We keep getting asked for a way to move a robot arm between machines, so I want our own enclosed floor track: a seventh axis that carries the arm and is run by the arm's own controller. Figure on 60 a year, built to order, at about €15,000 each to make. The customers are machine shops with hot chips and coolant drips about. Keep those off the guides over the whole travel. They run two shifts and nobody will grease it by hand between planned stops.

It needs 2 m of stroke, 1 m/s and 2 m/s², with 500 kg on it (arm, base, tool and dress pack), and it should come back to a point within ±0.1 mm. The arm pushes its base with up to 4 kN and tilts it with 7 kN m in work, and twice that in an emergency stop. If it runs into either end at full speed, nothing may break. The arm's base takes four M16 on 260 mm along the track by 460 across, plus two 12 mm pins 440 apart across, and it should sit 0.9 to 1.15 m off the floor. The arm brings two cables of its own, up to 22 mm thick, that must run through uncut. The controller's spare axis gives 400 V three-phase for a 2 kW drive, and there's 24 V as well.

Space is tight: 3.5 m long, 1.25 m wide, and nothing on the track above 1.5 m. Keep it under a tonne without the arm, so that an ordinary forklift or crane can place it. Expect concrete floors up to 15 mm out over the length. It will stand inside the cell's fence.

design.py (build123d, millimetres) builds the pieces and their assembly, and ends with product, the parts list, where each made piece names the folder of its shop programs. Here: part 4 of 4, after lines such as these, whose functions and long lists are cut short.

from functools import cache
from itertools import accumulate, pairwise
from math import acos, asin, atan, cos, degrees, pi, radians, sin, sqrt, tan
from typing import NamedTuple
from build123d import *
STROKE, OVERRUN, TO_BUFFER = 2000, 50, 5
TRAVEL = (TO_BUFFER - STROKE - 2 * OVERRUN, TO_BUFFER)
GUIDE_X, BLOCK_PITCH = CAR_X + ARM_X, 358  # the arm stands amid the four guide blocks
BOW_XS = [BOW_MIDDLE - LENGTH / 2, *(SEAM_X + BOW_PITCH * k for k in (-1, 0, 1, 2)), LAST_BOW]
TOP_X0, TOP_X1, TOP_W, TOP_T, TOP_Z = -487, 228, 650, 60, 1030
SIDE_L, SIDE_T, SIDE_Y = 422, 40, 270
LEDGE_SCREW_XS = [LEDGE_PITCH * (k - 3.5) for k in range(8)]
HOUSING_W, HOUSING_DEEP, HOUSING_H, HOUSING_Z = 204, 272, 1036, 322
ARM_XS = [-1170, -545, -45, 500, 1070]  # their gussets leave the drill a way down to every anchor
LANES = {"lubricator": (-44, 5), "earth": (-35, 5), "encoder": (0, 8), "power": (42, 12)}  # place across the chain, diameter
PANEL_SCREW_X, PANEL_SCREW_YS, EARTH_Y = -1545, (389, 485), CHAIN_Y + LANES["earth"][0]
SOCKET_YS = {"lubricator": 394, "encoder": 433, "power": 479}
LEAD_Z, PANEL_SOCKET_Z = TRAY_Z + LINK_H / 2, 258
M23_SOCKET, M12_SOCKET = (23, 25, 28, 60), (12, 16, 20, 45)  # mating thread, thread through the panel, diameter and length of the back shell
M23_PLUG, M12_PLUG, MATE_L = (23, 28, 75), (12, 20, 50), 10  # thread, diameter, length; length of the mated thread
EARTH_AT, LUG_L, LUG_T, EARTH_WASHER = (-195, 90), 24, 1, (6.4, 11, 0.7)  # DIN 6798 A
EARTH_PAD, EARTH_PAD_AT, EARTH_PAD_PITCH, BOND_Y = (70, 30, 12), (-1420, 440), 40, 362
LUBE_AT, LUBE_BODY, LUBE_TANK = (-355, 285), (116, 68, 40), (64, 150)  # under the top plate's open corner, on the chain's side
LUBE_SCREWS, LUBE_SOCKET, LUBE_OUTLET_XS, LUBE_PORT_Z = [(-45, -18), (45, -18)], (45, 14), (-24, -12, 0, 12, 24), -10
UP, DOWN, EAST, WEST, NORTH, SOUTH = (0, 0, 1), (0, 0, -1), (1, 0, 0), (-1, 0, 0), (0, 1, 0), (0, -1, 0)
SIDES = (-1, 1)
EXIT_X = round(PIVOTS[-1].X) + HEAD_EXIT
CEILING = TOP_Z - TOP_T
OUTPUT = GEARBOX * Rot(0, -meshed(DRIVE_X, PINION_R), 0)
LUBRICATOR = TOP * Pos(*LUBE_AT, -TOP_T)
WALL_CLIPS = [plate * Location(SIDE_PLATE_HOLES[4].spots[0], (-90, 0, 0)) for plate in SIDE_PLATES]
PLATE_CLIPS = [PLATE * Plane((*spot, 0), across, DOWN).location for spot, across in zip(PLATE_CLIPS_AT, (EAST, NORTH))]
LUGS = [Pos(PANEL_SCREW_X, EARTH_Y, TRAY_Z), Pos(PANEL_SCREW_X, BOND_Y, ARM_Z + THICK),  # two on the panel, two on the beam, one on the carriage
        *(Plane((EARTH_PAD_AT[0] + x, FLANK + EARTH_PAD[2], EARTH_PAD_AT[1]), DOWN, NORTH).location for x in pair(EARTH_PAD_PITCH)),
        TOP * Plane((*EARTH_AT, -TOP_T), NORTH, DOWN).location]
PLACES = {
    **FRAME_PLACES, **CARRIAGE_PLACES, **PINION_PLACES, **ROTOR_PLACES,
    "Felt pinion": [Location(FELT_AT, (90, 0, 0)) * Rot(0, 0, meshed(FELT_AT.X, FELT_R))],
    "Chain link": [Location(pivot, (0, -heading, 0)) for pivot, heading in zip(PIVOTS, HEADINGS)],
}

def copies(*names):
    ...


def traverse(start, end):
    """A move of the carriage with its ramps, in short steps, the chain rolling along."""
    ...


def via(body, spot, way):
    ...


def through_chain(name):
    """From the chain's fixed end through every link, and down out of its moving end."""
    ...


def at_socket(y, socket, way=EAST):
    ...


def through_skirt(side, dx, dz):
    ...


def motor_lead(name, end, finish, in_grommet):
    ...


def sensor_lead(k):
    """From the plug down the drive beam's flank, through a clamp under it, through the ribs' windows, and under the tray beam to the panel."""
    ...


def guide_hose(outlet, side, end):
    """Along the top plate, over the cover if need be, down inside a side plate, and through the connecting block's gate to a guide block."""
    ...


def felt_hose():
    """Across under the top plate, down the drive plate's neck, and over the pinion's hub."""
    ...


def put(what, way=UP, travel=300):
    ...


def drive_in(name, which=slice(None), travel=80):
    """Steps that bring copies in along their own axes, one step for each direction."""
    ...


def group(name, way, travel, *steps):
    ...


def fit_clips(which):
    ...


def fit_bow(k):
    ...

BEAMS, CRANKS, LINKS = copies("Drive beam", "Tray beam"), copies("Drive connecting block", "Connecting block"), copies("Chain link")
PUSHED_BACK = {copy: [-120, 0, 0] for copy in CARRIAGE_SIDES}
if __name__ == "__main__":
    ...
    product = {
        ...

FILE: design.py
        # Supply, all from the robot's cabinet, whose two-channel stop circuit takes the amplifier to safe torque off and drops the brake:
        #   400 V three-phase, 4.5 A rated, 14 A peak, from the external-axis amplifier: motor, by the power cable (4 x 1.5 mm2) and its M23 plugs
        #   24 V, 1 A, from the brake output: brake, by the screened pair (2 x 1 mm2) in the power cable
        #   5 V, 0.2 A, from the amplifier's feedback port: absolute encoder and the winding's PTC, by the encoder cable
        #   24 V, 0.1 A, from the stop circuit: the two overtravel sensors, each by its own M12 lead; either opens that circuit, whatever the controller does
        #   24 V, 0.4 A, from the controller's inputs and outputs: home sensor and lubricator, each by its own M12 lead
        #   protective earth: the site's conductor on the free lug of the beam's earth pad; 6 mm2 leads from there to the panel, and on to the carriage
        #   each rail is fused in the cabinet; the track runs inside the fence of the robot's cell, and has no guard of its own
        # The arm's two cables come with the arm and run unbroken: over the panel, through the chain, over the bracket's shelf, through two clamps and up the notch.
        "cables": [
            motor_lead("power", -1, "orange rubber", (-5, 5)),
            motor_lead("encoder", 1, "green rubber", (0, -8)),
            {"d": LANES["lubricator"][1], "finish": "black rubber", "through": [
                at_socket(SOCKET_YS["lubricator"], M12_SOCKET), *through_chain("lubricator"),
                via("carriage", (LUBRICATOR * Pos(LUBE_SOCKET[0] + 35, LUBE_SOCKET[1] + 50, -LUBE_BODY[2] - M12_PLUG[2] - 50)).position, (-0.6, -0.8, 0)),
                via("carriage", (LUBRICATOR * Pos(*LUBE_SOCKET, -LUBE_BODY[2] - M12_PLUG[2])).position, UP)]},
            {"d": LANES["earth"][1], "finish": "#a8c020 plastic", "through": [
                via("frame", (LUGS[0] * Pos(LUG_L, 0, 4)).position, EAST), *through_chain("earth"), through_skirt(1, 8, 6),
                via("carriage", (EXIT_X + 17, SIDE_Y - SIDE_T / 2, CEILING - 45), (0, -0.6, 0.8)), via("carriage", (LUGS[-1] * Pos(LUG_L, 0, 4)).position, SOUTH)]},
            *(sensor_lead(k) for k in range(3)),
            felt_hose(), guide_hose(1, -1, -1), guide_hose(2, -1, 1), guide_hose(3, 1, 1), guide_hose(4, 1, -1),
            {"d": LANES["earth"][1], "finish": "#a8c020 plastic", "through": [
                via("frame", (LUGS[1] * Pos(LUG_L, 0, 4)).position, EAST), via("frame", (PANEL_SCREW_X + 75, BOND_Y, LEAD_Z + 10), UP),
                via("frame", (LUGS[2] * Pos(LUG_L, 0, 4)).position, UP)]},
        ],
        "order": [
            {"put": copies("Floor plate")}, put("Levelling stud"), put("Stud lock nut"), put("Levelling nut"),
            *group("weldment", UP, 700,
                   {"put": copies("Cross tube")}, *drive_in("Cross tube cap"), put("Foot plate", DOWN), put(BEAMS), put("Cross rib", UP, 400), put("Cross tie"),
                   *drive_in("Beam cap"), put("Rail pad"), put("Stop pad"), *(put(name, SOUTH) for name in ("Guard rack pad", "Home rack pad", "Rack pad")),
                   put(copies("Tray arm pad", "Earth pad"), NORTH)),
            *({"put": copies(name)[k::4] + copies(name)[k + 1::4], "path": [[0, 0, 150], [0, side * 100, 0]]} for name in ("Foot washer", "Foot nut") for k, side in ((0, -1), (2, 1))),
            *({"put": copies("Jack screw")[k::2], "path": [[0, 0, 100], [0, side * 100, 0]]} for k, side in enumerate(SIDES)),
            {"put": copies("Cable clip"), "path": [[0, 0, 30], [-100, 0, 0], [0, 0, 400]]},
            put("Profile rail"), put("Rail screw", UP, 60), *(put(copies("Guide block")[k::2], EAST, 600) for k in range(2)),
            put("Stop block"), put("Stop screw"), *({**step, "aside": {copy: PUSHED_BACK[copy] for copy in copies("Guide block")}} for step in drive_in("Buffer")),
            put("Rack", SOUTH, 100), *drive_in("Rack screw"), *drive_in("Rack dowel"),
            *group("zero", UP, 300, {"put": copies("Zero holder")}, put("Zero post"), *drive_in("Zero post screw")), put("Zero holder screw"),
            put("Slotted guard"), put("Guard screw"),
            put(copies("Limit bracket", "Home bracket"), SOUTH), *drive_in("Limit bracket screw"), *drive_in("Home bracket screw"),
            put("Lead clamp", DOWN, 100), *drive_in("Lead clamp screw"),
            {"put": copies("Limit sensor"), "path": [[0, 0, 65], [0, -150, 0]]}, put("Limit sensor screw"),
            {"put": copies("Home sensor"), "path": [[0, 0, 40], [0, -100, 0]]}, put("Home sensor nut", DOWN, 100), *drive_in("Sensor plug", travel=40),
            *drive_in("End plate"), *drive_in("End plate screw"), *drive_in("Blanking plug"), *fit_bow(0), *drive_in("End bow screw"),
            *(step for k, crank in enumerate(CRANKS) for step in group(
                f"carriage side {k + 1}", (0, SIDES[k], 0), 300, {"put": [crank]}, *drive_in("Ledge dowel", slice(2 * k, 2 * k + 2)),
                put([f"Side plate-{k + 1}"]), *drive_in("Ledge screw", slice(len(LEDGE_SCREW_XS) * k, len(LEDGE_SCREW_XS) * (k + 1)), 100), *fit_clips(slice(k, k + 1)))),
            put("Guide screw"), put("Inner guide screw"),
            put("Cover post"), put("Post screw"), *(step for k in range(1, len(BOW_XS)) for step in fit_bow(k)), *drive_in("Bow screw"),
            put("Short cover"), put("Long cover"), put("End cover"), *({**step, "aside": PUSHED_BACK} for step in drive_in("Cover screw")),  # the two sides roll back on their rails
            *group("platform", UP, 300,
                   {"put": copies("Top plate")}, *fit_clips(slice(len(WALL_CLIPS), -len(PLATE_CLIPS))), put("Arm cable clamp", DOWN), *drive_in("Arm cable clamp screw"),
                   put("Cable clamp", DOWN), *drive_in("Cable clamp screw"), put("Carriage earth lug", DOWN), put("Carriage earth toothed washer", DOWN),
                   *drive_in("Carriage earth screw")),
            put("Top screw"), put("Top dowel"), put("Arm pad"), put("Arm pad screw"),
            {"group": "drive", "steps": [
                {"put": copies("Drive plate")}, put(copies("Gearbox housing", "Gearbox output", "Gearbox input"), SOUTH), *drive_in("Gearbox screw", travel=120),
                put("Pinion key", OUTPUT.x_axis.direction, 60), put("Pinion", NORTH), put("Pinion retainer", NORTH), *drive_in("Pinion screw"),
                put(copies("Felt pinion axle", "Felt pinion"), NORTH), put("Far flag", NORTH), *drive_in("Flag screw", travel=120), *fit_clips(slice(-len(PLATE_CLIPS), None))]},
            {"put": ["@drive"], "path": [[0, 0, -10], [0, -400, 0]]},
            put("Mesh adjusting screw"), *drive_in("Drive washer", travel=50), *drive_in("Drive bolt", travel=60),
            put("Near flag", SOUTH), *drive_in("Near flag screw"),
            *({"put": copies(name), "path": [[0, side * 100, 0], [0, 0, 400]]} for name, side in zip(("Near skirt", "Far skirt"), SIDES)),
            *drive_in("Skirt screw"), *drive_in("Grommet", travel=30),
            *group("motor", UP, 300, {"put": copies("Servo motor", "Motor rotor")}, put("Motor key", EAST, 100)),
            put("Motor screw", UP, 400), *drive_in("Power plug", travel=40), *drive_in("Encoder plug", travel=40),
            *group("housing", SOUTH, 400, {"put": copies("Housing shell")}, put("Housing closed side", WEST), put("Housing open side", EAST)),
            *drive_in("Housing screw"),
            put("Tray arm", NORTH), *drive_in("Tray arm screw"),
            *group("near tray", UP, 300, {"put": copies("Near tray")}, put(copies("Tray stud")[len(ARM_XS):]), put("Tray splice", DOWN), put(copies("Tray screw")[:2])),
            *group("far tray", UP, 300,
                   {"put": copies("Far tray")}, put(copies("Tray stud")[:len(ARM_XS)]), put("Connector panel", DOWN), put(copies("Tray screw")[2:])),
            *drive_in("Tray nut"), *drive_in("Frame earth lug"), *drive_in("Frame earth toothed washer"), *drive_in("Frame earth screw"),
            {"put": copies("Power socket", "Encoder socket", "Signal socket"), "path": [[40, 0, 0], [0, 0, 200]]}, *drive_in("Motor socket nut"), *drive_in("Signal socket nut"),
            put("Chain fixed end"), *drive_in("Fixed end screw"),
            *({"put": [link], "in_place": "opened"} for link in [*LINKS, *copies("Chain moving end")]),  # bought as one length, each link sprung over the pins of the one before
            put("Chain bracket", WEST, 400), put("Chain bracket screw"), *drive_in("Moving end screw"),
            {"put": copies("Lubricator"), "path": [[0, 0, -120], [0, 300, 0]]}, *drive_in("Lubricator screw"), *drive_in("Lubricator plug"),
        ],
        "show": [*traverse(0, TRAVEL[0] + OVERRUN), *traverse(TRAVEL[0] + OVERRUN, -STROKE / 2), *traverse(-STROKE / 2, TRAVEL[1] - OVERRUN)],
        "tolerances": {"together": [["Top plate", "Side plate"]]},
        "stands": False,
        "mounted": copies("Floor plate"),  # by twenty M16 resin anchors, which are set on site and not drawn
        "spec": {"size": [None, None, HOUSING_Z + HOUSING_H], "grams": 878000, "volts": 400, "watts": 2000, "loads": [
            # the arm may push its base with 4 kN and tilt it with 7 kN m in work, and with twice that in an emergency stop
            *({"on": "Top plate-1", "newtons": 8000, "way": list(way), "at": [GUIDE_X, 0, TOP_Z + 1750]} for way in (EAST, NORTH)),
            {"on": "Stop block-3", "newtons": 25000, "way": list(EAST), "at": list(PLACES["Buffer"][2].position)}]},
    }
